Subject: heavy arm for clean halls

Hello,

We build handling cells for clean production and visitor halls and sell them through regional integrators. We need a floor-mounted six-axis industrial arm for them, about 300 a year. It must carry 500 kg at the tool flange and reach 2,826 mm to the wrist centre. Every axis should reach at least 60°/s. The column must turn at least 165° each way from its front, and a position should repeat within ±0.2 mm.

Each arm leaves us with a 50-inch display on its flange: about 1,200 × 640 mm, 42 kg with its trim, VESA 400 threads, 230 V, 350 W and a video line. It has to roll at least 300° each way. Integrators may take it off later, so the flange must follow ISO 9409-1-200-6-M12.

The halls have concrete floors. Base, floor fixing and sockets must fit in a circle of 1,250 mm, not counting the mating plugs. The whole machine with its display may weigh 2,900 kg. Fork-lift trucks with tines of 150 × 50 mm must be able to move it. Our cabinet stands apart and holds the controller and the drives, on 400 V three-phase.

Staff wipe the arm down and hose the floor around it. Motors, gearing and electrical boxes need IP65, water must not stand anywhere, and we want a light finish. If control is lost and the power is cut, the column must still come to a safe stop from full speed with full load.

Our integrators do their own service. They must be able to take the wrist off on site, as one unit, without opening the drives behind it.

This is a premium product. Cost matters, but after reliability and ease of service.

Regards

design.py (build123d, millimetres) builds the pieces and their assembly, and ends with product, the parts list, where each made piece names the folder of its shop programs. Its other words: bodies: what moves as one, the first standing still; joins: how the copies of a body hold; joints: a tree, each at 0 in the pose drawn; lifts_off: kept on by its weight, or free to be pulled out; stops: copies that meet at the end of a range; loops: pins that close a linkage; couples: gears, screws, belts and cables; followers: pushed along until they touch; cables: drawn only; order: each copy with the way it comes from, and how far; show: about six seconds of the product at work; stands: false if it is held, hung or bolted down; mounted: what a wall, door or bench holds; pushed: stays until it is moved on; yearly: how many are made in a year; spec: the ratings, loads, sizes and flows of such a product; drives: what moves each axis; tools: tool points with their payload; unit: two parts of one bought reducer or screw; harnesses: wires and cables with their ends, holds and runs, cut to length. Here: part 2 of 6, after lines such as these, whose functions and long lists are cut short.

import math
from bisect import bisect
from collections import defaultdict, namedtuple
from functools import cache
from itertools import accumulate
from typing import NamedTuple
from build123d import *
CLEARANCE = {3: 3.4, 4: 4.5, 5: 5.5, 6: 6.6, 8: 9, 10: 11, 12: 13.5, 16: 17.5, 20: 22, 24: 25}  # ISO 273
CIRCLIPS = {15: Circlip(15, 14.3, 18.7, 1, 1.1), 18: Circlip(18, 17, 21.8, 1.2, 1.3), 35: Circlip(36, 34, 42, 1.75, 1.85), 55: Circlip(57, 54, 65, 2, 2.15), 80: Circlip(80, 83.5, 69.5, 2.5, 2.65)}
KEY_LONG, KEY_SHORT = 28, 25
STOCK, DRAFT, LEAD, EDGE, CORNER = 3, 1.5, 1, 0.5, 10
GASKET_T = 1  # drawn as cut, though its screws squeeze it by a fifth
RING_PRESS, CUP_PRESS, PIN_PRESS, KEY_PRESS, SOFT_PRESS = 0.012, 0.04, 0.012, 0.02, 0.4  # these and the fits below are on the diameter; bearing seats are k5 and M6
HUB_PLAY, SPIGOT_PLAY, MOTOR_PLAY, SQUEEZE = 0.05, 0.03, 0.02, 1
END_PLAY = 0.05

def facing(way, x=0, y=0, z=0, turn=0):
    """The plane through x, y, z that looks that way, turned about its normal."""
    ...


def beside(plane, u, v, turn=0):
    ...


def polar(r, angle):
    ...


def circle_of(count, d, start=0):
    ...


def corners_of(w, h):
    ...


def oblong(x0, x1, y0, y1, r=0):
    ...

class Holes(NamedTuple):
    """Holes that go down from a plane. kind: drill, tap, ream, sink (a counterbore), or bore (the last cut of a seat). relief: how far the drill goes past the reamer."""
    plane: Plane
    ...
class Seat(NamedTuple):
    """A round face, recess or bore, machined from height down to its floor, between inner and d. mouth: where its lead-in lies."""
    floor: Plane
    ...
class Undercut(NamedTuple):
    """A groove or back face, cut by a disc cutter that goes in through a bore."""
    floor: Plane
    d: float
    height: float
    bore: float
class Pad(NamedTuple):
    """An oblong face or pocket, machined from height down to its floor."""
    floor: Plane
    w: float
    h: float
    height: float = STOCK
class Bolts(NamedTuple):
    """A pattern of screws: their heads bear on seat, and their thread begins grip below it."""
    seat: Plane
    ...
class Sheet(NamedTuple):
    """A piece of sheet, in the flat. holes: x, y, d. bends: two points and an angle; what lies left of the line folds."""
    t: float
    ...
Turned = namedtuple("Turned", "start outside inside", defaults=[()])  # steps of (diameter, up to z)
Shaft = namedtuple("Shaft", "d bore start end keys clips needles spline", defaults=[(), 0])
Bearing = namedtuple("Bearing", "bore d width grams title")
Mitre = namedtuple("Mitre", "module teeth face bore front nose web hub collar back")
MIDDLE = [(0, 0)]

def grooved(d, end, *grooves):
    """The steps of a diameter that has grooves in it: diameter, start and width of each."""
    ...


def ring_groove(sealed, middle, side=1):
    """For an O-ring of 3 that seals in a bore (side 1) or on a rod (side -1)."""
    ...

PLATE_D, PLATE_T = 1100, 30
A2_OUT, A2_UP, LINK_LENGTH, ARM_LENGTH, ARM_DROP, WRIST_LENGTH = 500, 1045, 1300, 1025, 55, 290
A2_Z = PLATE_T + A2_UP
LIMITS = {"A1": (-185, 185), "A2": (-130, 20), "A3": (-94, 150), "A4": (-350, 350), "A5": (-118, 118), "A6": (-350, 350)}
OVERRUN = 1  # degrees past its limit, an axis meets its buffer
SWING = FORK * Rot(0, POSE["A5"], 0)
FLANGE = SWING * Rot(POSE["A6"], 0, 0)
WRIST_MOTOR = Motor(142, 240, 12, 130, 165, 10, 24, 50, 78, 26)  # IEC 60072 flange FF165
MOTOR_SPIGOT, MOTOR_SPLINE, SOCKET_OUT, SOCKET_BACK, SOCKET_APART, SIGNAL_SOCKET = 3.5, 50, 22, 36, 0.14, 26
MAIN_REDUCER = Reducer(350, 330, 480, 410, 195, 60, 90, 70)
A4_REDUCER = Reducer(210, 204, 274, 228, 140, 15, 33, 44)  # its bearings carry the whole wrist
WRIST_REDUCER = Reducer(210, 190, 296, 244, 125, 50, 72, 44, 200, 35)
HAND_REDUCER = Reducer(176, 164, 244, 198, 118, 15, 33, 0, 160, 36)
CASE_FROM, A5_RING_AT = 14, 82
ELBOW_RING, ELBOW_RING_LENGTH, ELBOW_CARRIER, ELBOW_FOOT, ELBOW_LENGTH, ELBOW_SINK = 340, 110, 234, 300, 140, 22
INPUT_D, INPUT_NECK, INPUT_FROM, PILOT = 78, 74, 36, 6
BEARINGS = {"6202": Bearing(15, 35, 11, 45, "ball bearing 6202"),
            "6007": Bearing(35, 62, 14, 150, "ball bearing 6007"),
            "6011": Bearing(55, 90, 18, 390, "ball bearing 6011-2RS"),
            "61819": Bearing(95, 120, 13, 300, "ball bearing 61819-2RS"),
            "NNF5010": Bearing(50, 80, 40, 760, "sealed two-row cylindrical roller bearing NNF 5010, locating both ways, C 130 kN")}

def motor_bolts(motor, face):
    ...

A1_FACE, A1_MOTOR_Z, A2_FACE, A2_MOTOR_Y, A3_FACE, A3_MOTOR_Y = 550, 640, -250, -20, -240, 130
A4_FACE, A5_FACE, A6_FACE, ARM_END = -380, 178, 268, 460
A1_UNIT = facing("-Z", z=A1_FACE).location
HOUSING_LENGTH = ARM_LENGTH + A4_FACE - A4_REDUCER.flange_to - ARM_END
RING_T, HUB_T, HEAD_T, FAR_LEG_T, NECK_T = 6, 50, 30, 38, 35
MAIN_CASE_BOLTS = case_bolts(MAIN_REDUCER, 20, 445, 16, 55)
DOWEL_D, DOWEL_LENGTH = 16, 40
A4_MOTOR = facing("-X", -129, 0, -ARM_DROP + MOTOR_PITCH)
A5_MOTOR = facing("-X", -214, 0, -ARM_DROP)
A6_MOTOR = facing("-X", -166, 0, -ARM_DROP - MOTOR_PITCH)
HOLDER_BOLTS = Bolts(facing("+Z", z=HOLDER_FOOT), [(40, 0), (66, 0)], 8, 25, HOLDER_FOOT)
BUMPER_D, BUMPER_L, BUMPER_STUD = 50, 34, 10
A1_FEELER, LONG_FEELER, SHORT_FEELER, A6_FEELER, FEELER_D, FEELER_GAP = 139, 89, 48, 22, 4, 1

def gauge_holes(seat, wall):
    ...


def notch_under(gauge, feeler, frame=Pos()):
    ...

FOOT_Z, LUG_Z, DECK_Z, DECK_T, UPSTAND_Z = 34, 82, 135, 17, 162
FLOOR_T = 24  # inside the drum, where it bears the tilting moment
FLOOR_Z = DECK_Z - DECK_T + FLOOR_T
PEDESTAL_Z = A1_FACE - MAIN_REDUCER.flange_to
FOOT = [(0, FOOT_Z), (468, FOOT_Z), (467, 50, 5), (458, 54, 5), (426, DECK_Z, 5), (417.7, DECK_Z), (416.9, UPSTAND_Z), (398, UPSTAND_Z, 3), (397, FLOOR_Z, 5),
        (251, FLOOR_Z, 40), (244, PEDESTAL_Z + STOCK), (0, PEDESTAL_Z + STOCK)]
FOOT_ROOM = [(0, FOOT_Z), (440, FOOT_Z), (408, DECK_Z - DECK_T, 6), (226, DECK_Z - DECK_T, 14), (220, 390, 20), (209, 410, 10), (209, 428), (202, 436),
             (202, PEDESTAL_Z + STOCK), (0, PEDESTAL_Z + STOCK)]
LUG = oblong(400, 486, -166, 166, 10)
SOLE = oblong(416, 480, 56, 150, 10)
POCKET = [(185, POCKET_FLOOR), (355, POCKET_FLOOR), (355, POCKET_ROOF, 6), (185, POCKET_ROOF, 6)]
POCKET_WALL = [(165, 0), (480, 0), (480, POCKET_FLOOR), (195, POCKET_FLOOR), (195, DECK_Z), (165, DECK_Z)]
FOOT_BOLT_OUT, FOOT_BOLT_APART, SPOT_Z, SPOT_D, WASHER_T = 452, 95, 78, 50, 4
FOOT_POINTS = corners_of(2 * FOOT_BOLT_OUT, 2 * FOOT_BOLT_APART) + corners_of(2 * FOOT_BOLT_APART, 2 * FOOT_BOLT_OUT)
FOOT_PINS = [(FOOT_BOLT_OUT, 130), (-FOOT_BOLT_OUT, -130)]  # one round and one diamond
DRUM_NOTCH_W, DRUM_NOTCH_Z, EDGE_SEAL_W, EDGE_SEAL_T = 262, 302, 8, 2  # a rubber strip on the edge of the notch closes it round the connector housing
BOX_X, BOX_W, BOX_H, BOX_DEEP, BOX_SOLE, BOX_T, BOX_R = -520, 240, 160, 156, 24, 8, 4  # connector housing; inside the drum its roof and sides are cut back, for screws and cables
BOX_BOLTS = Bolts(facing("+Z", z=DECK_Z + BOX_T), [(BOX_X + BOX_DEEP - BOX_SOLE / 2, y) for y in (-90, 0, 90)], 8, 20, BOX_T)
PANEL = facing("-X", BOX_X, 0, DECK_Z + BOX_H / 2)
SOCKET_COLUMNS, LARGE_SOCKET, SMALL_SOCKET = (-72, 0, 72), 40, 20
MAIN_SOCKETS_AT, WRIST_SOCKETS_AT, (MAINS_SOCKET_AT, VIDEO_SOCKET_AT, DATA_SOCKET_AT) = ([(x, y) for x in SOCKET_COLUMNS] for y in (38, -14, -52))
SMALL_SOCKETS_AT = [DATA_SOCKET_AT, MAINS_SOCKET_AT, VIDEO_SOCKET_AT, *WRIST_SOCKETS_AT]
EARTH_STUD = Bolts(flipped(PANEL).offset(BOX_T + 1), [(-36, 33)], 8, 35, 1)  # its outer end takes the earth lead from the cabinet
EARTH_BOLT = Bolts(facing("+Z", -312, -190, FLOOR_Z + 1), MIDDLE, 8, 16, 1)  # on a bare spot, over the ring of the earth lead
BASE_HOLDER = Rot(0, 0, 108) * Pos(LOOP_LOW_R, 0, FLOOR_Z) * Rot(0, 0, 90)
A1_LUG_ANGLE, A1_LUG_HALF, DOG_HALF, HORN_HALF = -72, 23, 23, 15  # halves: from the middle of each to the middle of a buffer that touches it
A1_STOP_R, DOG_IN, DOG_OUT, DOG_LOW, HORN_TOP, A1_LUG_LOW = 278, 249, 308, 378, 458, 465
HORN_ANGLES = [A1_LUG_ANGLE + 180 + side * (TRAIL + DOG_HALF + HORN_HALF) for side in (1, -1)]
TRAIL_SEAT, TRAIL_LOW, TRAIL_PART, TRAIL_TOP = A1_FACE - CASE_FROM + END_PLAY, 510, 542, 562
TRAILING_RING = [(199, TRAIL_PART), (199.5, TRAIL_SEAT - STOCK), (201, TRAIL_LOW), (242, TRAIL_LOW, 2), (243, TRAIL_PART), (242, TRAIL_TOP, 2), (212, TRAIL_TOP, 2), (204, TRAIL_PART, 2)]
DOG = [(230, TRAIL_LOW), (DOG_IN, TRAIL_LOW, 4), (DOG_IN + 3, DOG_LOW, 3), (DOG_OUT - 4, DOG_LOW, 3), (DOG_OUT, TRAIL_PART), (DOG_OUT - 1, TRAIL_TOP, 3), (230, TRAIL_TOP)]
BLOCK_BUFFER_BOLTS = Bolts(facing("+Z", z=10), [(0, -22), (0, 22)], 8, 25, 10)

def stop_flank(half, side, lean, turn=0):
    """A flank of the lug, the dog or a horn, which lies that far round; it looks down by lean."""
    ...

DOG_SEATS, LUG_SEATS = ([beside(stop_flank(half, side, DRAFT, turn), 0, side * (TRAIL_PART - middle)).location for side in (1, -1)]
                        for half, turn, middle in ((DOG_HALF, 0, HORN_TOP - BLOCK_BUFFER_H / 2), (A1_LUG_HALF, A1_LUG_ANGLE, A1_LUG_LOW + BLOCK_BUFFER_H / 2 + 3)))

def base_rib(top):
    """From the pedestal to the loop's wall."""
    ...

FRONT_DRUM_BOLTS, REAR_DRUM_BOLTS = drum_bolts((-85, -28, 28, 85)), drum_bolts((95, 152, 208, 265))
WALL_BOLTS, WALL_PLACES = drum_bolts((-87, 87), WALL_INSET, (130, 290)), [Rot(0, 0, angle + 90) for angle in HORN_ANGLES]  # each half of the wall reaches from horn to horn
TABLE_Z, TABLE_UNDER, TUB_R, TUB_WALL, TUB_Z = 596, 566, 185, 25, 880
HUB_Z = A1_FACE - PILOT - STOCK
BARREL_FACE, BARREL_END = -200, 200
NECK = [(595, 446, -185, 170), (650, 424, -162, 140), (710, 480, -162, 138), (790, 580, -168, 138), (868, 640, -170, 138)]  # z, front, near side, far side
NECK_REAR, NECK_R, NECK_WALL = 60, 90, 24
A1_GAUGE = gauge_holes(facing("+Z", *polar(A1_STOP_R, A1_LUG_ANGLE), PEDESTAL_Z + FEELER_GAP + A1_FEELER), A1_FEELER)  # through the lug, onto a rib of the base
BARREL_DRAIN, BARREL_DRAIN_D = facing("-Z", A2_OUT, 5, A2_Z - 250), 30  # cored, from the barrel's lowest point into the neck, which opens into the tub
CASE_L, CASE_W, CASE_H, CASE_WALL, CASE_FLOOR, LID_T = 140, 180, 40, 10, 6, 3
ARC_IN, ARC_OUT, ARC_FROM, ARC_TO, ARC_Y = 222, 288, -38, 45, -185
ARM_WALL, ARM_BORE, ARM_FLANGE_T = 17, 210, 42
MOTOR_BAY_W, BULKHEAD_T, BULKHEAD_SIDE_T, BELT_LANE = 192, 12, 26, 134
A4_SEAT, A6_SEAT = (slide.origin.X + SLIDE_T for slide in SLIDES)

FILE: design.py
BULKHEAD, BULKHEAD_SIDE = ([(-300, 330), (A4_SEAT + t, 330), (A4_SEAT + t, 11, 6), (A6_SEAT + t, 11), (A6_SEAT + t, -330), (-300, -330)] for t in (BULKHEAD_T, BULKHEAD_SIDE_T))
A3_SEAT = A3_FACE + ELBOW_LENGTH
A3_BOSS_D, A3_BOSS_Y, MOTOR_BOSS_Y, MOTOR_PAD = 376, -62, 98, 212
BRIDGE_X, BRIDGE_T, BRIDGE_W = -56, 24, 124
ARC_HOLES = Holes(facing("-Y", y=ARC_Y), [polar(255, a) for a in (-31, -15, 3, 29)], 12, 20, "tap")
A3_GAUGE_R, GAUGE_BLOCK = 312, (44, 48, 37)
A3_GAUGE = beside(facing("-Y", y=-169, turn=-3), A3_GAUGE_R, 0)
GAUGE_BOLTS = Bolts(facing("+Z", z=8), [(0, -14), (0, 14)], 6, 20, 8)
ARM_PLUG = Holes(facing("-Y", -102, -120, 210), MIDDLE, 24, 20, "tap", fine=True)
TOP_PAD = facing("+Z", -52, -56, 276)
TOP_PAD_BOLTS = Bolts(TOP_PAD, [(-10, 0), (22, 0)], 10, 16, 0)  # they blank the threads for a supplementary load
ARM_VENT = Holes(facing("+Z", 8, -68, 242), MIDDLE, 8, 34, "tap")
ARM_TOOLING = [Holes(facing(way, y=-124 * side), [(x, side * z) for x, z in ((-170, 95), (-155, 195), (-178, -155), (-172, -250))], 8, 40) for way, side in (("+Y", -1), ("-Y", 1))]
RETAINER_AT, RETAINER_BOLTS = facing("-X", BRIDGE_X, 0, -ARM_DROP).location, Bolts(facing("+Z", z=3), circle_of(4, 108, 45), 6, 16, 3, "Button screw")
RETAINER = Sheet(RETAINER_BOLTS.grip, 122, [(0, 0, 82)] + [(*p, CLEARANCE[6]) for p in RETAINER_BOLTS.points])
RETAINER_HOLES, = RETAINER_BOLTS.at(RETAINER_AT).tapped(BRIDGE_T)
# Two hand holes open onto the motor belts, for a tension meter, a third onto the shafts
HAND_HOLES, HAND_HOLE_D, HAND_BOSS_HIGH = [facing("+Y", *place, 45) for place in ((-52, 120, 174), (-52, 120, -186), (190, 130, -62))], 72, 26
HAND_COVER_BOLTS = Bolts(facing("+Z", z=GASKET_T + LID_T), circle_of(4, 86), 5, 16, GASKET_T + LID_T, "Button screw")
HAND_COVER = Sheet(LID_T, 100, [(*p, CLEARANCE[5]) for p in HAND_COVER_BOLTS.points])
HAND_GASKET = HAND_COVER._replace(t=GASKET_T, windows=[HAND_HOLE_D])
COWL_Y, COWL_T, COWL_HIGH = 122, 16, 215
COWL = [(-112, 222), (-457, 256, 22), (-552, 67, 600), (-590, -138, 600), (-574, -308, 22), (-345, -322, 500), (-112, -282)]
COWL_TOP = [(-120, 170), (-440, 204, 22), (-520, 55, 500), (-556, -134, 500), (-542, -274, 22), (-345, -288, 500), (-120, -250)]
COWL_ROOM = [(-60, 190), (-432, 218, 70), (-514, 55, 350), (-550, -138, 350), (-538, -272, 60), (-345, -286, 400), (-60, -240)]
COWL_ROOM_TOP = [(-60, 140), (-420, 174, 70), (-490, 48, 300), (-526, -134, 300), (-514, -246, 60), (-345, -258, 400), (-60, -212)]
COWL_SLOPE = [(-100, COWL_Y + 22), (-500, COWL_Y + COWL_HIGH - 4, 80), (-620, COWL_Y + 170), (-620, 400), (-100, 400)]  # x, y
COWL_WINDOW = oblong(-446, -290, -256, 146, 40)
COWL_SLOTS = [(-378, -322, 222, 235), (-290, -250, 213, 226), (-424, -392, -290, -304), (-364, -336, -290, -304)]  # each has a bay in the wall behind it
COWL_BOLTS = Bolts(facing("+Y", y=COWL_Y + COWL_T), [(-155, -140), (-185, -50), (-185, 110), (-170, 200)], 12, 35, COWL_T)
COWL_BOSS_D = 30
ARM_HOLDER = Pos(395, -205, 92) * Rot(0, 0, 90)
POST_Z, POST_T, POST_HIGH, RAIL_Y, RAIL_T = 152, 8, 58, 215, 12
POST_FOOT = [(110, 160, 20), (175, 125, 40), (218, 70, 40), (218, -20, 10), (300, -20, 10), (320, 150, 60), (366, 222, 20), (340, 326, 12), (288, 312, 12), (262, 170, 20), (210, 170, 14)]
POST_HEAD = [(210, POST_HIGH, 6), (50, POST_HIGH, 6), (50, 26, 6), (110, 26)]  # x, and height above the pad
POST_BOLTS = Bolts(facing("+Z", 238, 4, POST_Z + POST_T), [(0, 0), (44, 0)], 10, 25, POST_T)
RAIL_BOLTS = Bolts(facing("-Y", 66, RAIL_Y - POST_T, 192), [(0, 0), (90, 0)], 8, 16, POST_T)
RAIL = [(-70, 205, 6), (-66, 178, 6), (16, 159, 100), (221, 167, 100), (292, 184, 40), (338, 174, 40), (418, 138, 8), (434, 184, 8), (345, 228, 100), (298, 234, 70), (232, 213, 100), (137, 213, 100),
        (16, 201, 100)]
RAIL_EYE, RAIL_GUIDE = (facing("+Y", x, RAIL_Y + RAIL_T, z, turn).location for x, z, turn in ((150, 186, 0), (410, 163, 200)))
POST_HOLDER = facing("-Z", 320, 300, POST_Z, 70).location
ARM_SADDLES = [facing("+Y", 235, 138, 30, 200).location, facing("+Y", 42, 124, 140, 200).location]
WRIST_HOUSING = Turned(-PILOT + 1, [(ARM_BORE - SPIGOT_PLAY, 0), (A4_REDUCER.flange, HOUSING_LENGTH)], [(196, 40), (A4_REDUCER.body + 0.02, HOUSING_LENGTH)])

# ---------------------------------------------------------------- wrist

LAY_X, NEAR_IN, NEAR_OUT, LEG_R, LEG_REAR, COVER_Y, CROTCH_X = -239, -102, -160, 119, -358, -223, -172
FAR_OUT = A5_FACE + FAR_LEG_T
CROTCH_ROWS = [(A4_FACE - 3 - STOCK, -122, 122, -122, 122, 2, 0), (-372, -140, 125, -122, 122, 2, 0), (-356, -160, 130, -123, 123, 2.1, 0), (-320, -192, 160, -123, 123, 2.8, 0),
               (-270, -214, 198, -123, 123, 4, 0), (-220, -218, 206, -122, 122, 4.8, 0), (CROTCH_X, -218, 208, -121, 121, 5.2, 0)]
NEAR_LEG = oblong(LEG_REAR, LEG_R, -LEG_R, LEG_R, LEG_R)
COVER_JOINT = NEAR_OUT - GASKET_T + STOCK
COVER_ROWS = [(COVER_JOINT, 0, -2), (-175, 2.5, 9), (-188, 7, 19), (-200, 15, 31), (-210, 27, 44), (-217, 42, 58), (-221, 57, 73), (COVER_Y, 70, 88)]  # y, and how far in its sides and its rear lie
COVER_ROOM = [(COVER_JOINT, -2, -2), (-195, 0, 0), (-208, 3, 10), (-215, 26, 32)]  # likewise
FAR_LEG = [(-270, -84, 30), (-150, -LEG_R, 200), (LEG_R, -LEG_R, LEG_R), (LEG_R, LEG_R, LEG_R), (-150, LEG_R, 200), (-270, 84, 30)]
LEG_REST = oblong(LEG_R - 30, LEG_R, -36, 36, 4)  # a pad on which it stands to be machined
SCOOP_X, SCOOP_Y, SCOOP_Z = -301, 162, 64
SCOOP = [(SCOOP_X, NEAR_IN + 2, 55), (-60, NEAR_IN + 2), (-60, SCOOP_Y), (-240, SCOOP_Y, 55), (SCOOP_X, 112, 55)]
GEAR_CHAMBER, CHAMBER_HALF = [(LAY_X - 96, -96, 10), (CROTCH_X, -96), (CROTCH_X, 188), (-252, 188, 40), (LAY_X - 96, 116, 10)], 54
CHAMBER_SIDE = [(A4_FACE, -CHAMBER_HALF), *((LAY_X + CHAMBER_HALF, side * CHAMBER_HALF, 50) for side in (-1, 1)), (A4_FACE, CHAMBER_HALF)]  # x, z
BELT_ROOM = [(LAY_X - 74, 72, 72), (LAY_X / 2, 88, 300), (82, 81, 80)]  # x, half the width, radius
WRIST_COVER_BOLTS = Bolts(facing("-Y", y=-193), [(x, s * 104) for x in (-230, -148, -66) for s in (1, -1)] + [polar(104, a) for a in (-80, -40, 0, 40, 80)] + [(-305, 58), (-305, -58)], 6, 45, 33)
# At each end of A5 the nose meets a buffer head-on, 196 from the axis, and can squeeze it for 5 degrees. Its seat bears on a shoulder of the fork
NOSE_R, WRIST_BUFFER_L, WRIST_STROKE, BUFFER_LEAN = HAND_REDUCER.flange / 2, 40, 5, LIMITS["A5"][1] + OVERRUN - 90
BUFFER_BAR, BUFFER_PAD_W, BUFFER_PAD_Z, BUFFER_HEEL, BUFFER_SHOULDER, BUFFER_ROOF = 50, 56, 68, -282, 6, 26
BUFFER_MIDDLE = BUFFER_PAD_Z + BUFFER_BAR / 2
BUFFER_FOOT = -(NOSE_R + WRIST_BUFFER_L) / math.cos(math.radians(BUFFER_LEAN)) - BUFFER_MIDDLE * math.tan(math.radians(BUFFER_LEAN))
A5_BUFFER = Holes(Plane(Pos(BUFFER_FOOT, 0, BUFFER_MIDDLE) * Rot(0, 90 - BUFFER_LEAN, 0)), MIDDLE, BUMPER_STUD, 14, "tap")
BUFFER_SEAT_BOLTS = Bolts(facing("+Z", -260, 0, BUFFER_PAD_Z + BUFFER_BAR), [(0, -15), (0, 15)], 8, 65, BUFFER_BAR)  # their holes end blind, short of the oil
BUFFER_SIDES = [Rot(turn, 0, 0) for turn in (0, 180)]
PLUG_FACE = Pad(facing("+Y", -228, FAR_OUT - STOCK), 40, 104)
FORK_PLUGS = Holes(PLUG_FACE.floor, [(0, -32), (0, 32)], 16, 28, "tap", fine=True)
CHAMBER_PLUGS = Holes(facing("+X", CROTCH_X), [(-40, 0), (40, 0)], 8, 16, "tap")
A4_GAUGE = gauge_holes(facing("+X", A4_FACE - CASE_FROM + FEELER_GAP + LONG_FEELER, *polar(110, -48)), 80)
A5_GAUGE = gauge_holes(facing("+Y", -113, FAR_OUT - STOCK), FAR_LEG_T)
NECK_HOLES = Holes(facing("-Y", -368, -128), [(0, -32), (0, 32)], 6, 12, "tap")
NECK_SPOTS = Holes(NECK_HOLES.plane.offset(22), NECK_HOLES.points, 10, 22, "sink")
CAP_PILOT, A5_BOSS_D = 130, 214  # the cutter for the A5 reducer's face goes in through the cap's bore
WRIST_CAP = Turned(-FAR_LEG_T - PILOT, [(WRIST_REDUCER.hollow - 0.04, -FAR_LEG_T + 1), (CAP_PILOT - HUB_PLAY, 0), (148, 5)])  # it slides in, and centres the reducer
WRIST_CAP_AT, CAP_FACE = facing("+Y", y=FAR_OUT).location, facing("+Z", z=WRIST_CAP.outside[-1][1])
CAP_BOLTS = Bolts(facing("+Z", z=-2), circle_of(3, 90), 6, 45, FAR_LEG_T - 2)
CAP_PULLERS = Holes(CAP_FACE, circle_of(2, 90, 90), 8, 16, "tap")
SWING_SEAL = Bearing(95, 115, 12, 60, "radial shaft seal 95 x 115 x 12")
SWING_NEAR, SWING_FAR, NOSE_END = -99, A5_FACE - WRIST_REDUCER.flange_to, A6_FACE - HAND_REDUCER.flange_to
SWING_BARREL = [(0, SWING_NEAR), (104, SWING_NEAR, 14), (124, -50, 120), (128, 50, 20), (148, 76, 8), (148, SWING_FAR + STOCK), (0, SWING_FAR + STOCK)]
SWING_ROOM = [(0, SWING_NEAR), (53, SWING_NEAR), (53, -69), (68, -69, 3), (73, -78, 3), (94, -78, 10), (104, -45, 60), (104, 72, 10), (119, 86), (119, SWING_FAR + STOCK), (0, SWING_FAR + STOCK)]
NOSE_ROWS = [(20, -88, 88, -118, 118, 2.3, 0), (100, -96, 92, -116, 116, 2.2, 0), (150, -98, 98, -120, 120, 2, 0),
             *((x, -half, half, -NOSE_R, NOSE_R, 2, 0) for x, half in ((170, 104), (186, 112), (208, 120), (NOSE_END + STOCK, NOSE_R)))]
NOSE_ROOM = [(0, 60), (47, 60), (47, 123), (74, 123, 2), (84, 144, 10), (85, 172), (96, 186), (96, NOSE_END + STOCK), (0, NOSE_END + STOCK)]
SWING_PLUGS = Holes(facing("-X", -136), [(-25, 0), (25, 0)], 16, 38, "tap", fine=True)  # on spot faces
SWING_VENTS = Holes(facing("-Y", y=SWING_NEAR), circle_of(4, 160), 8, 24, "tap")
NOSE_PAD, NOSE_PLATE_BOLTS = facing("-Y", 148, -95), Bolts(facing("+Z", z=3), [(0, 25), (0, -25)], 6, 10, 3, "Button screw")
NOSE_PLATE = Sheet(NOSE_PLATE_BOLTS.grip, oblong(-14, 20, -42, 42, 3), [(*p, CLEARANCE[6]) for p in NOSE_PLATE_BOLTS.points])
FLANGE_RECESS = 4
TOOL_FLANGE = Turned(-FLANGE_RECESS, [(250, WRIST_LENGTH - A6_FACE)], [(HAND_REDUCER.output + 0.04, 0), (100, 14), (125, WRIST_LENGTH - A6_FACE)])  # ISO 9409-1-200-6-M12
A6_GAUGE = gauge_holes(facing("+Y", 275, TOOL_FLANGE.outside[0][0] / 2 + FEELER_GAP + A6_FEELER), 16)
A6_HORN, A6_HORN_W = [(196, 108), (226, 151, 20), (287, 151, 2), (287, 132, 3), (NOSE_END + STOCK, 132, 3), (NOSE_END + STOCK, 108)], 24  # it holds the gauge over the flange's rim
TOOL_CIRCLE, TOOL_PIN_D, TOOL_PIN_LENGTH, TOOL_PIN_SUNK = 200, 12, 45, 13
TOOL_PIN = [polar(TOOL_CIRCLE / 2, 90)]

# gear train, each stage measured from the apex of its mitre gears
BACKLASH, TOE_TRIM, HEEL_TRIM = 0.16, 1.3, 2  # the corners of the teeth are turned off, so that a small gear passes the large one, and that the bore of a 61819
LARGE_MITRE, SMALL_MITRE = Mitre(2.5, 38, 15, 35, 46, 0, 46, 56, 44, 72), Mitre(3.5, 20, 16, 18, 17, 30, 27, 0, 48, 44)
CARTRIDGE_D, CARTRIDGE_SEAT, OUTER_BEARING, SEAL_AT, SEAL_W, O_RING_AT = 100, 120, 104, 121, 7, 112
SWING_BEARING, GEAR_BEARING = -SWING_NEAR - BEARINGS["61819"].width, BEARINGS["6007"]
CARTRIDGE_FROM, CARTRIDGE_TO = 64, SEAL_AT + SEAL_W
CARTRIDGE = Turned(CARTRIDGE_FROM, [(SWING_SEAL.bore - 0.1, SWING_BEARING - 1), (BEARINGS["61819"].bore - MOTOR_PLAY, 1 - SWING_NEAR),  # g6: the A5 reducer locates the swing housing, so this bearing floats
                                    *grooved(CARTRIDGE_D - 0.02, CARTRIDGE_SEAT, ring_groove(CARTRIDGE_D, O_RING_AT)), (140, CARTRIDGE_TO)],
                   [(GEAR_BEARING.d - RING_PRESS, LARGE_MITRE.back + GEAR_BEARING.width), (55, OUTER_BEARING), (GEAR_BEARING.d - RING_PRESS, CARTRIDGE_TO)])
CARTRIDGE_BOLTS = Bolts(facing("+Z", z=CARTRIDGE_TO), circle_of(6, 126, 30), 6, 20, CARTRIDGE_TO - CARTRIDGE_SEAT, "Button screw")
FORK_TOOLING = [Holes(facing("+Y", -138, FAR_OUT), corners_of(86, 142), 8, 56), Holes(facing("-Y", -138, -CARTRIDGE_SEAT - STOCK), corners_of(86, 142), 8, 27, "tap")]
PULLEY_W, PULLEY_FLANGE, FLANGE_HIGH, BELT_W, BELT_T, BELT_PITCH, PITCH_LINE = 33, 2, 3, 30, 2.6, 8, 0.686
GROOVE_R, GROOVE_DEEP, GROOVE_FLARE, TOOTH_TIP = 2.65, 3.6, 7, 1  # HTD 8M, ISO 13050
MOTOR_TEETH, WRIST_TEETH, ROLLER_TEETH, INNER_BELT, OUTER_BELT = (36, 44), (45, 55), 24, 133, 170  # the belts pull up to 370 N at rated torque, and 910 N at peak
MOTOR_HUB_D, MOTOR_HUB_LENGTH, PULLEY_REACH = 48, 15, 64  # reach: from a motor's face to the far side of the pulley that it drives
PULLEYS = {"Motor pulley": (MOTOR_TEETH[0], 24), "A4 pulley": (MOTOR_TEETH[1], 55), "A5 lay pulley": (WRIST_TEETH[0], 18), "A5 pulley": (WRIST_TEETH[1], 18),
           "A6 lay pulley": (WRIST_TEETH[0], 35), "A6 pulley": (WRIST_TEETH[1], 35), "A6 drive pulley": (MOTOR_TEETH[1], 35)}
PLAIN_PULLEYS = ("A5 lay pulley", "A5 pulley")  # no flange, so both wrist belts slide on and off; the rims of the tension rollers guide them


def tip_radius(teeth):
    return round(teeth * BELT_PITCH / math.tau - PITCH_LINE, 2)


# A toothed roller inside each wrist belt bows one span outward; its eccentric hub, drawn at mid setting, has a hexagon by which it is turned and held.
ROLLER_THROW, ROLLER_BOW, ROLLER_HUB, ROLLER_BOSS, ROLLER_LENGTH, ROLLER_HEXAGON = 5, 12.5, 30, 132, OUTER_BELT - INNER_BELT, (22, 4)
ROLLER_OUT = sum(map(tip_radius, WRIST_TEETH)) / 2 + ROLLER_BOW - tip_radius(ROLLER_TEETH)
ROLLER_SEATS = [facing("-Y", LAY_X / 2 - ROLLER_THROW, -ROLLER_BOSS, side * ROLLER_OUT) for side in (1, -1)]
ROLLER_BOLTS = [Bolts(seat.offset(k * ROLLER_LENGTH), MIDDLE, 8, length, k * ROLLER_LENGTH, "Button screw") for k, (seat, length) in enumerate(zip(ROLLER_SEATS, (55, 90)), 1)]
COLLAR_D, COLLAR_W = 32, 14  # DIN 705 A 18
COLLAR_HOLE = Holes(facing("+X", COLLAR_D / 2, 0, COLLAR_W / 2), MIDDLE, 6, 8, "tap")
APEX = ARM_LENGTH + LAY_X
A4_BELT, A6_BELT, COUPLING_AT = (APEX - m.origin.X - reach for m, reach in ((A4_MOTOR, PULLEY_REACH), (A6_MOTOR, PULLEY_REACH), (A5_MOTOR, WRIST_MOTOR.shaft_length)))
A4_INPUT, A4_BEARING = LAY_X - A4_FACE + A4_REDUCER.length - 40, APEX - BRIDGE_X - BEARINGS["6011"].width
# The A6 drive pulley runs in two bearings of its own in the forearm. The A6 tube's spline slides into it, and 6 later that of the A5 shaft into the coupling
# inside its hub; each is turned by its lay pulley until its teeth enter.
HUB_BEARING, HUB_SHOULDER, HUB_SPAN, HOUSING_SEAT = BEARINGS["6011"], 4, 42, 58
HOUSING_AT, A6_TUBE_END = A6_BELT + PULLEY_W + HUB_SHOULDER, A6_BELT + 28
HOUSING_BACK = APEX - A5_MOTOR.origin.X - HOUSING_AT
HOUSING_END = HOUSING_BACK - MOTOR_SPIGOT - 2 * END_PLAY  # the motor's spigot keeps it in
PULLEY_HOUSING = Turned(0, [(120, HOUSING_BACK - HOUSING_SEAT), (WRIST_MOTOR.pilot - SPIGOT_PLAY, HOUSING_END)],
                        [(HUB_BEARING.d - RING_PRESS, HUB_BEARING.width), (82, HUB_SPAN), (HUB_BEARING.d - RING_PRESS, HOUSING_END)])
PULLER_HOLES = Holes(facing("+Z", z=HOUSING_END), circle_of(2, 110), 6, 12, "tap")
LARGE_KEY, SMALL_KEY = (((gear.front + gear.back) / 2, KEY_SHORT) for gear in (LARGE_MITRE, SMALL_MITRE))
THRUST_RING_T = 2.7
# The A5 shaft runs on through its gear into a ball bearing in the chamber's front wall, which alone locates it. Shims, moved from one side of this to the other, set the backlash.
TIP_BEARING, TIP_SEAT, TIP_BOSS, SHIM_T = BEARINGS["6202"], 22, 58, 1
TIP_FACE, TIP_AT = facing("+X", CROTCH_X), LAY_X - CROTCH_X + TIP_SEAT - TIP_BEARING.width
TIP_SHOULDER, TIP_CLIP = TIP_AT + TIP_BEARING.width + SHIM_T, TIP_AT - SHIM_T - CIRCLIPS[TIP_BEARING.bore].t - END_PLAY
BEARING_CAP_BOLTS, BEARING_CAP_RING = Bolts(facing("+Z", z=4), circle_of(4, 46, 45), 5, 16, 4, "Button screw"), -5
BEARING_CAP = Turned(TIP_BEARING.width - TIP_SEAT, [*grooved(TIP_BEARING.d - HUB_PLAY, 0, ring_groove(TIP_BEARING.d, BEARING_CAP_RING)), (56, BEARING_CAP_BOLTS.grip)])
BEARING_CAP_ROOM = Holes(facing("-Z", z=BEARING_CAP.start), MIDDLE, 26, 7, "sink")
GEAR_SPACER = Turned(TIP_SHOULDER, [(22, SMALL_MITRE.front)], [(SMALL_MITRE.bore + 0.25, SMALL_MITRE.front)])
SLEEVE_CLIP, GEAR_CLIP, PULLEY_CLIP = OUTER_BEARING + GEAR_BEARING.width, SMALL_MITRE.front - CIRCLIPS[18].width, INNER_BELT + PULLEY_W + THRUST_RING_T
# The A6 tube's rear needle bearing lies deep, which keeps the A5 shaft from whirling below 4,600 rpm. The output sleeve is solid, so the oil stays in the swing housing.
INNER_KEY, OUTER_KEY = ((z + PULLEY_W / 2, KEY_LONG) for z in (INNER_BELT, OUTER_BELT))
SHAFTS = {"A4 tube": Shaft(55, 43, A4_INPUT, A4_BELT + PULLEY_W, [(A4_BELT + PULLEY_W / 2, KEY_LONG)], [A4_BEARING - CIRCLIPS[55].width, APEX - BRIDGE_X], spline=-40),
          "A6 tube": Shaft(35, 23, LARGE_MITRE.front, A6_TUBE_END, [LARGE_KEY], [SLEEVE_CLIP], (0, 200), spline=A6_TUBE_END - A6_BELT),
          "A5 shaft": Shaft(18, 0, TIP_AT - 5, COUPLING_AT - 1, [SMALL_KEY], [SMALL_MITRE.back], spline=22),
          "Gear sleeve": Shaft(35, 21, LARGE_MITRE.front, INNER_BELT + PULLEY_W, [LARGE_KEY, INNER_KEY], [SLEEVE_CLIP], (0, 0)),
          "Output sleeve": Shaft(35, 0, LARGE_MITRE.front, A6_FACE - HAND_REDUCER.length + 30, [LARGE_KEY], [SLEEVE_CLIP], spline=30),
          "Lay shaft": Shaft(18, 0, 13, OUTER_BELT + PULLEY_W, [SMALL_KEY, OUTER_KEY], [GEAR_CLIP, PULLEY_CLIP]),
          "Cross shaft": Shaft(18, 0, WRIST_REDUCER.length - A5_FACE - 30, OUTER_BELT + PULLEY_W, [OUTER_KEY], [PULLEY_CLIP], spline=-30)}
DRIVE_STAGE, LAY_STAGE, CROSS_STAGE, OUTPUT_STAGE = facing("-X", LAY_X).location, facing("-Y", LAY_X).location, facing("-Y").location, facing("+X").location

# ---------------------------------------------------------------- display: z = 0 is the tool flange's face, y is up on the screen

TOOL, STATOR = (frame * facing("+X", WRIST_LENGTH).location for frame in (FLANGE, SWING))
# Mains and video cross A6 in a slip ring between the flange and the carrier, so the hose ends on the swing housing and the display turns without it
FEED_T, FEED_HUB, FEED_RACE, FEED_D, FEED_REAR, FEED_FRONT = 24, 230, 246, 320, 1, 21
FEED_BOX, FEED_BOX_DEEP, FEED_WELL, CARRIER_BORE = oblong(70, 130, -185, -115, 6), 43, 80, 120
FEED_SOCKETS, FEED_LEADS = [facing("+X", 146, y, -6) for y in (-167, -133)], [facing("+Z", x, 0, 8) for x in (-22, 22)]
# Two spacers clamp its torque tabs to the nose, and carry the hose's bracket clear of the fork
TAB_T, TAB_W, SPACER_LENGTH, SPACER_STUD = 2, 26, 100, 16
SPACER_SEATS = Holes(facing("+Y", 195, 132), [(0, -32), (0, 32)], 10, SPACER_STUD + 1, "tap")
BRACKET_BOLTS = Bolts(SPACER_SEATS.plane.offset(TAB_T + SPACER_LENGTH + POST_T), SPACER_SEATS.points, 10, 25, POST_T)
BRACKET = [(-18, 50, 12), (-18, -74, 12), (4, -94, 12), (86, -36, 10), (70, -4, 20), (18, 50, 12)]
BELL_HOLDER = beside(BRACKET_BOLTS.seat, 8, -68, 30).location
CARRIER_T, DISPLAY_W, DISPLAY_H, DISPLAY_FRONT, BEZEL, CHIN = 12, 1200, 640, 108, 40, 62
DISPLAY_BACK = FEED_T + CARRIER_T
SCREEN_FLOOR, SCREEN_T, SCREEN_ROOM = DISPLAY_FRONT - 7, 4, 2
CHIN_STRIP, SIDE_SLOT, SENSOR_D = 1.5, oblong(-292, -274, 52, 84, 4), 14
TOOL_BOLTS = Bolts(facing("+Z", z=DISPLAY_BACK), circle_of(6, TOOL_CIRCLE), 12, 55, DISPLAY_BACK)
DISPLAY_BOLTS = Bolts(facing("-Z", z=FEED_T), corners_of(400, 400), 8, 25, CARRIER_T)  # VESA 400
TRIM_FROM, TRIM_TO = -332, -384
TRIM_BOLTS = Bolts(facing("-Z", z=FEED_T), [(-200, 358), (200, 358)], 8, 25, CARRIER_T)
CARRIER = [(-230, -376, 10), (-170, -376, 10), (-170, -170, 30), (170, -170, 30), (170, -376, 10), (230, -376, 10), (230, 230, 20), (-230, 230, 20)]
DISPLAY_BAY, BAY_DEEP = oblong(-60, 60, -280, 20, 6), 42
DISPLAY_SOCKETS = [facing("+Y", lead.origin.X, DISPLAY_BAY[0][1], DISPLAY_BACK + 22) for lead in FEED_LEADS]


# ---------------------------------------------------------------- lofted bodies

def cross_section(x, y0, y1, z0, z1, n, mid, slope, side):
    """The outline across X at x: y0 to y1 wide at height mid, z0 to z1 high. n: 2 an ellipse, 3 full, 6 nearly square; (above, below) if they differ. Both halves lean in from mid by slope, the draft."""
    y, half, edges = (y0 + y1) / 2, (y1 - y0) / 2, []
    for high, power in zip((z1 - mid, z0 - mid), n if isinstance(n, tuple) else (n, n)):
        if abs(high) < 1e-6:
            edges.append(Edge.make_line((x, y1, mid), (x, y0, mid)))
            continue
        lean = min(slope * abs(high), 0.6 * half)
        turns = [k * math.pi / 400 for k in range(401)]
        rise = [abs(math.sin(t)) ** (2 / power) if 0 < k < 400 else 0 for k, t in enumerate(turns)]
        fine = [Vector(x, y + (half - lean * r) * math.copysign(abs(math.cos(t)) ** (2 / power), math.cos(t)), mid + high * r) for t, r in zip(turns, rise)]
        run = [0, *accumulate((b - a).length for a, b in zip(fine, fine[1:]))]
        spots = [(bisect(run, s := run[-1] * k / 12) - 1, s) for k in range(1, 12)]
        points = [fine[0], *(fine[i] + (fine[i + 1] - fine[i]) * ((s - run[i]) / (run[i + 1] - run[i])) for i, s in spots), fine[-1]]
        ways = [Vector(0, -lean, way * high).normalized() * (run[-1] / 12) for way in (1, -1)]
        edges.append(Edge.make_spline(points, ways, parameters=list(range(13)), scale=False))
    return Wire([edges[side < 0], Edge.make_line((x, y0, mid), (x, y1, mid))] if side else edges)


def rounded(s, depth, how):
    """Rows that close the end s over depth: a "dome", a barrel about "y" or "z" (which narrows at its tip, for draft), or "flat" with an edge of that radius."""
    x, y0, y1, z0, z1, n, mid = s
    y, out = (y0 + y1) / 2, []
    for f in (0.12, 0.2, 0.3, 0.4, 0.5, 0.6, 0.7, 0.8, 0.87, 0.93, 0.97, 0.99, 1):
        fy, fz = {"dome": (f, f), "y": (1, f), "z": (f, 1 - (1 - f) ** 4 * 1.3), "flat": (1, 1)}[how]
        edge = abs(depth) * (1 - f) * (how == "flat")
        out.append((x + depth * (1 - math.sqrt(1 - f * f)), y + (y0 - y) * fy + edge, y + (y1 - y) * fy - edge, mid + (z0 - mid) * fz + edge, mid + (z1 - mid) * fz - edge, n, mid))
    return out


def even(rows):
    """Rows at even steps, on curves that pass through the given ones and never overshoot them: a loft through uneven sections bulges."""
    flat = [(*r[:5], *(r[5] if isinstance(r[5], tuple) else (r[5], r[5])), r[6]) for r in rows]
    steps = [math.hypot(b[0] - a[0], max(abs(v - u) for u, v in zip(a[1:5], b[1:5]))) for a, b in zip(flat, flat[1:])]
    rates = [[(v - u) / h for u, v in zip(a, b)] for a, b, h in zip(flat, flat[1:], steps)]
    slopes = [rates[0], *([2 * p * q / (p + q) if p * q > 0 else 0 for p, q in zip(a, b)] for a, b in zip(rates, rates[1:])), rates[-1]]
    out, count = [], min(max(round(sum(steps) / 15), 20), 40)
    for i in range(count):
        s, k = i * sum(steps) / (count - 1), 0
        while k < len(steps) - 1 and s > steps[k]:
            s, k = s - steps[k], k + 1
        t, h = s / steps[k], steps[k]
        r = [(1 + 2 * t) * (1 - t) ** 2 * a + t * (1 - t) ** 2 * h * p + t * t * (3 - 2 * t) * b + t * t * (t - 1) * h * q for a, b, p, q in zip(flat[k], flat[k + 1], slopes[k], slopes[k + 1])]
        out.append((*r[:5], (r[5], r[6]), r[7]))
    return out


def laid(rows, wall, start, end, past):
    rows = [(*r[:5], r[5] if len(r) > 5 else 2.5, r[6] if len(r) > 6 else (r[3] + r[4]) / 2) for r in rows]
    if wall:
        slope = lambda k, i: (rows[min(k + 1, len(rows) - 1)][i] - rows[max(k - 1, 0)][i]) / (rows[min(k + 1, len(rows) - 1)][0] - rows[max(k - 1, 0)][0])
        rows = [(r[0], *(r[i] + wall * math.hypot(1, slope(k, i)) * (1 if i % 2 else -1) for i in range(1, 5)), *r[5:]) for k, r in enumerate(rows)]
    for way, how in ((1, start), (-1, end)):
        first, rest = (rows[0], rows[1:]) if way > 0 else (rows[-1], rows[-2::-1])
        first = (first[0] + way * (wall if how else -past * bool(wall)), *first[1:])
        rows = ((rounded(first, way * max(how[0] - wall, 1), how[1]) if how else [first]) + rest)[::way]
    return even(rows)


def body(rows, wall=0.0, start=None, end=None, side=0, past=1.0, draft=1.5, at=Plane.XY):
    """A smooth solid along X through rows (x, y0, y1, z0, z1, n, mid); n and mid may be left off; mid = z0 (a flat bottom) is for solid bodies with square or dome ends only.
    start, end: (depth, "dome", "y", "z" or "flat") closes that end inside the first or last x, round or with an edge radius, and the next row lies further in than depth; None cuts it square and leaves it open.
    With wall: the room inside, which runs past an open end. side: 1 or -1 gives only what lies above or below mid; a room then reaches 1 past it, so that a half shell is the one less the other. at: where X, Y and Z lie."""
    rows = [(*r[:6], r[6] - side * bool(wall)) for r in laid(rows, wall, start, end, past)]
    near = [(rows[max(k - 1, 0)], rows[min(k + 1, len(rows) - 1)]) for k in range(len(rows))]
    steep = [min(math.hypot(1, max(abs(b[1] - a[1]), abs(b[2] - a[2])) / (b[0] - a[0])), 4) for a, b in near]
    return Solid.make_loft([at * cross_section(*r, math.tan(math.radians(draft)) * s, side) for r, s in zip(rows, steep)])

# ---------------------------------------------------------------- sketches and machined features

def outline(plane, corners):
    """A closed sketch through corners (u, v) or (u, v, radius); a number gives a circle of that diameter."""
    if not isinstance(corners, list):
        return Face(Wire.make_circle(corners / 2, plane))
    if sum(a[0] * b[1] - a[1] * b[0] for a, b in zip(corners, corners[1:] + corners[:1])) < 0:
        corners = corners[::-1]
    points, bends = [Vector(c[0], c[1]) for c in corners], []
    for k, (p, corner) in enumerate(zip(points, corners)):
        r = corner[2] if len(corner) > 2 else 0
        a, b = (points[k - 1] - p).normalized(), (points[(k + 1) % len(points)] - p).normalized()
        half = math.acos(max(-1, a.dot(b))) / 2
        bends.append([p + a * (r / math.tan(half)), p + (a + b).normalized() * (r / math.sin(half) - r), p + b * (r / math.tan(half))] if r else [p])
    edges = []
    for bend, following in zip(bends, bends[1:] + bends[:1]):
        if len(bend) > 1:
            edges.append(Edge.make_three_point_arc(*bend))
        if (following[0] - bend[-1]).length > 1e-6:
            edges.append(Edge.make_line(bend[-1], following[0]))
    return Face(Wire(edges)).transform_shape(plane.reverse_transform)


def profile(plane, corners):
    """The half section (radius, height above the plane) of a round body, and its axis."""
    return outline(Plane(plane.origin, plane.x_dir, -plane.y_dir), corners), Axis(plane.origin, plane.z_dir)


def discs(plane, points, d):
    return [outline(beside(plane, *p), d) for p in points]


def polygon_of(count, across_flats):
    return circle_of(count, across_flats / math.cos(math.pi / count), 180 / count)


def cuts(*features):
    """What the tools take away for these Holes, Seats, Undercuts and Pads."""
    solids = []
    for f in features:
        if isinstance(f, Pad):
            solids.append(Solid.extrude(outline(f.floor, oblong(-f.w / 2, f.w / 2, -f.h / 2, f.h / 2, CORNER)), f.floor.z_dir * f.height))
            continue
        if isinstance(f, Undercut):
            half, planes = oblong(0, f.d / 2, 0, f.height), [f.floor]
        elif isinstance(f, Seat):
            r, top = f.d / 2, max(f.height, f.mouth + EDGE)
            wall = [(r, f.mouth - LEAD), (r + LEAD, f.mouth), (r + LEAD, top)] if f.mouth else [(r, top)]
            half, planes = [(f.inner / 2, 0), (r, 0), *wall, (f.inner / 2, top)], [f.floor]
        else:
            core, deep = f.drilled
            point = 0 if f.kind in ("sink", "bore") else core / 2 / math.tan(math.radians(59))
            mouth = [(f.countersink / 2, 0), (f.d / 2, (f.d - f.countersink) / 2)] if f.countersink else [(f.d / 2, 0)]
            below = [(core / 2, -f.depth), (core / 2, -deep)] if deep > f.depth else []
            half, planes = [(0, 0), *mouth, (f.d / 2, -f.depth), *below, (0, -deep - point)], [Plane(p) for p in f.places]
        solids += [Solid.revolve(face, 360, axis) for face, axis in (profile(plane, half) for plane in planes)]
    return solids


def machined(blank, work):
    """The blank with the features of each of its sides."""
    with BuildPart() as piece:
        add(blank)
        for features in work.values():
            add(cuts(*features), mode=Mode.SUBTRACT)
    return piece.part


def motor_seat(motor, face, wall, deep=PILOT):
    """Pilot bore, H7, and tapped holes for a motor."""
    return [Seat(face.offset(-deep), motor.pilot, deep, motor.pilot - 40, deep), *motor_bolts(motor, face).tapped(wall)]


def bearing_seat(name, face, deep=0, inner=0):
    deep = deep or BEARINGS[name].width
    return Seat(face.offset(-deep), BEARINGS[name].d - RING_PRESS, deep, inner, deep)


def about_y(x=0, z=0, turn=0):
    return facing("+Y", x, 0, z, turn)


# ---------------------------------------------------------------- castings

def stop_wedge(section, half, leans, turn=0):
    """A sector with this section, between flanks that the block buffers meet squarely."""
    with BuildPart() as wedge:
        revolve(*profile(facing("+Z", turn=turn - half), section), 2 * half)
        for flank in (stop_flank(half, side, lean, turn) for side in (1, -1) for lean in leans):
            split(bisect_by=flank, keep=Keep.BOTTOM)
    return wedge.part


@cache
def base_casting():
    with BuildPart() as room:
        revolve(*profile(Plane.XY, FOOT_ROOM))
        for turn in (0, 180):
            extrude(outline(Plane(Rot(0, 0, turn) * facing("+X").location), POCKET_WALL), PLATE_D / 2, both=True, mode=Mode.SUBTRACT)
    with BuildPart() as base:
        revolve(*profile(Plane.XY, FOOT))
        add(room.part, mode=Mode.SUBTRACT)
        for turn in range(0, 360, 90):
            extrude(outline(facing("+Z", z=FOOT_Z, turn=turn), LUG), LUG_Z - FOOT_Z, taper=2 * DRAFT)
            for side in (1, -1):
                extrude(outline(facing("-Z", z=FOOT_Z, turn=turn), [(x, side * y, r) for x, y, r in SOLE]), FOOT_Z - PLATE_T + STOCK, taper=4 * DRAFT)
        for side in (1, -1):
            extrude(outline(facing("+X"), [(side * y, *rest) for y, *rest in POCKET]), PLATE_D / 2, both=True, mode=Mode.SUBTRACT)
        gap = DRUM_NOTCH_W / 2 + EDGE_SEAL_W
        extrude(outline(facing("+Z", z=DECK_Z), oblong(BOX_X, BOX_X + BOX_DEEP + STOCK, -gap, gap)), UPSTAND_Z - DECK_Z, taper=-2 * DRAFT, mode=Mode.SUBTRACT)
        add([stop_wedge(base_rib(HORN_TOP), HORN_HALF, [-DRAFT], angle) for angle in HORN_ANGLES])
        add(stop_wedge(base_rib(PEDESTAL_Z + STOCK), 12, [-DRAFT], A1_LUG_ANGLE))
    return base.part


def sole_work(points, w, h):
    return [Pad(facing("-Z", x, y, PLATE_T), w, h) for x, y in points]


def spot_faces(points):
    return Holes(facing("+Z", z=DECK_Z), points, SPOT_D, DECK_Z - SPOT_Z, "sink")


A1_NOTCH = notch_under(A1_GAUGE, A1_FEELER)
BASE_WORK = {
    "deck holes": [Holes(facing("+Z", z=FLOOR_Z), corners_of(700, 200), 8, FLOOR_T + 1), *BOX_BOLTS.tapped(DECK_T), *HOLDER_BOLTS.at(BASE_HOLDER).tapped(), *EARTH_BOLT.tapped(),
                   *(b.tapped()[0] for b in FRONT_DRUM_BOLTS + REAR_DRUM_BOLTS + [b.at(p) for p in WALL_PLACES for b in WALL_BOLTS])],  # the first four drain the drum
    "front and rear soles": [*sole_work(FOOT_POINTS[:4], 84, 124), Holes(facing("-Z", z=PLATE_T), [(x, -y) for x, y in FOOT_PINS], DOWEL_D, DOWEL_LENGTH / 2 + 2, "ream", relief=1)],
    "side soles": sole_work(FOOT_POINTS[4:], 124, 84),
    "reducer seat": [Seat(facing("+Z", z=PEDESTAL_Z), 496, inner=396), Seat(facing("+Z", z=PEDESTAL_Z - 32), MAIN_REDUCER.body, 32, MAIN_REDUCER.body - 40, 32),
                     *MAIN_CASE_BOLTS.at(A1_UNIT).tapped(), spot_faces(FOOT_POINTS[:4])],
    "side lugs": [spot_faces(FOOT_POINTS[4:]), Seat(A1_NOTCH.plane, 90)],
    "bolt holes": [Holes(facing("+Z", z=SPOT_Z), FOOT_POINTS, CLEARANCE[24], SPOT_Z - PLATE_T + 1), A1_NOTCH]}


def make_base():
    return machined(base_casting(), BASE_WORK)


@cache
def trailing_ring_casting():
    with BuildPart() as ring:
        revolve(*profile(facing("+Z", turn=180), TRAILING_RING))
        add(stop_wedge(DOG, DOG_HALF, [DRAFT, -DRAFT]))
    return ring.part


TRAILING_RING_WORK = {"holes": [Holes(facing("+Z", z=TRAIL_TOP), circle_of(6, 454, 30), 8, TRAIL_TOP - TRAIL_LOW + 1),  # for the fixture's screws
                                *(BLOCK_BUFFER_BOLTS.at(seat).tapped()[0] for seat in DOG_SEATS)],
                      "seat": [Seat(facing("-Z", z=TRAIL_SEAT), MAIN_REDUCER.body + 0.3, TRAIL_SEAT - TRAIL_LOW, 370, TRAIL_SEAT - TRAIL_LOW)]}


def make_trailing_ring():
    return machined(trailing_ring_casting(), TRAILING_RING_WORK)


def box_sections(wall=0, stock=0):
    """The connector housing at its panel and at its open end; the sole is level."""
    flared = [(x, (x - BOX_X) * math.tan(math.radians(DRAFT)) - wall) for x in (BOX_X + wall - stock, BOX_X + BOX_DEEP)]
    return [outline(facing("+X", x), oblong(-BOX_W / 2 - more, BOX_W / 2 + more, DECK_Z + wall, DECK_Z + BOX_H + more, BOX_R)) for x, more in flared]


@cache
def connector_casting():
    corner = BOX_T + BOX_R  # it stands on its sole and its two upper corners to be machined
    with BuildPart() as box:
        loft(box_sections(stock=STOCK))
        loft(box_sections(BOX_T), mode=Mode.SUBTRACT)
        for half, low, top in ((BOX_W / 2 - corner, corner, 2 * BOX_H), (BOX_W, corner, BOX_H - corner)):
            extrude(outline(facing("+X", BOX_X + BOX_DEEP), oblong(-half, half, DECK_Z + low, DECK_Z + top)), -BOX_SOLE, mode=Mode.SUBTRACT)
    return box.part


CONNECTOR_WORK = {"panel": [Pad(beside(PANEL, side * BOX_W / 4, 0, 90), BOX_H + 2 * CORNER, BOX_W / 2 + 2 * CORNER) for side in (1, -1)],
                  "holes": [*(Holes(PANEL, points, d + 0.5, BOX_T + 1) for points, d in ((MAIN_SOCKETS_AT, LARGE_SOCKET), (SMALL_SOCKETS_AT, SMALL_SOCKET))),
                            Holes(PANEL, [(x, -y) for x, y in EARTH_STUD.points], EARTH_STUD.d, BOX_T + 3, "tap"),
                            Holes(facing("-Z", z=DECK_Z), BOX_BOLTS.points, CLEARANCE[BOX_BOLTS.d], BOX_T + 1)]}


def make_connector_housing():
    return machined(connector_casting(), CONNECTOR_WORK)


def neck_sections(wall):
    rows = [(z + (12 if k == 0 else -wall if k == len(NECK) - 1 else 0) * bool(wall), *rest) for k, (z, *rest) in enumerate(NECK)]
    return [outline(facing("+Z", z=z), oblong(NECK_REAR + wall, front - 1.3 * wall, near + wall, far - wall, NECK_R - wall)) for z, front, near, far in rows]


BARREL_AXIS = about_y(A2_OUT, A2_Z, 90)


def neck_room():
    with BuildPart() as hollow:
        loft(neck_sections(NECK_WALL))
        revolve(*profile(BARREL_AXIS, [(0, BARREL_FACE), (297, BARREL_FACE), (297, 50), (230, BARREL_END), (0, BARREL_END)]), mode=Mode.SUBTRACT)
        extrude(outline(facing("+Z", z=HUB_Z), 260), TUB_Z - HUB_Z, mode=Mode.SUBTRACT)  # it spares the A1 motor's boss
        extrude(outline(BARREL_DRAIN, BARREL_DRAIN_D), 50)
    return hollow.part
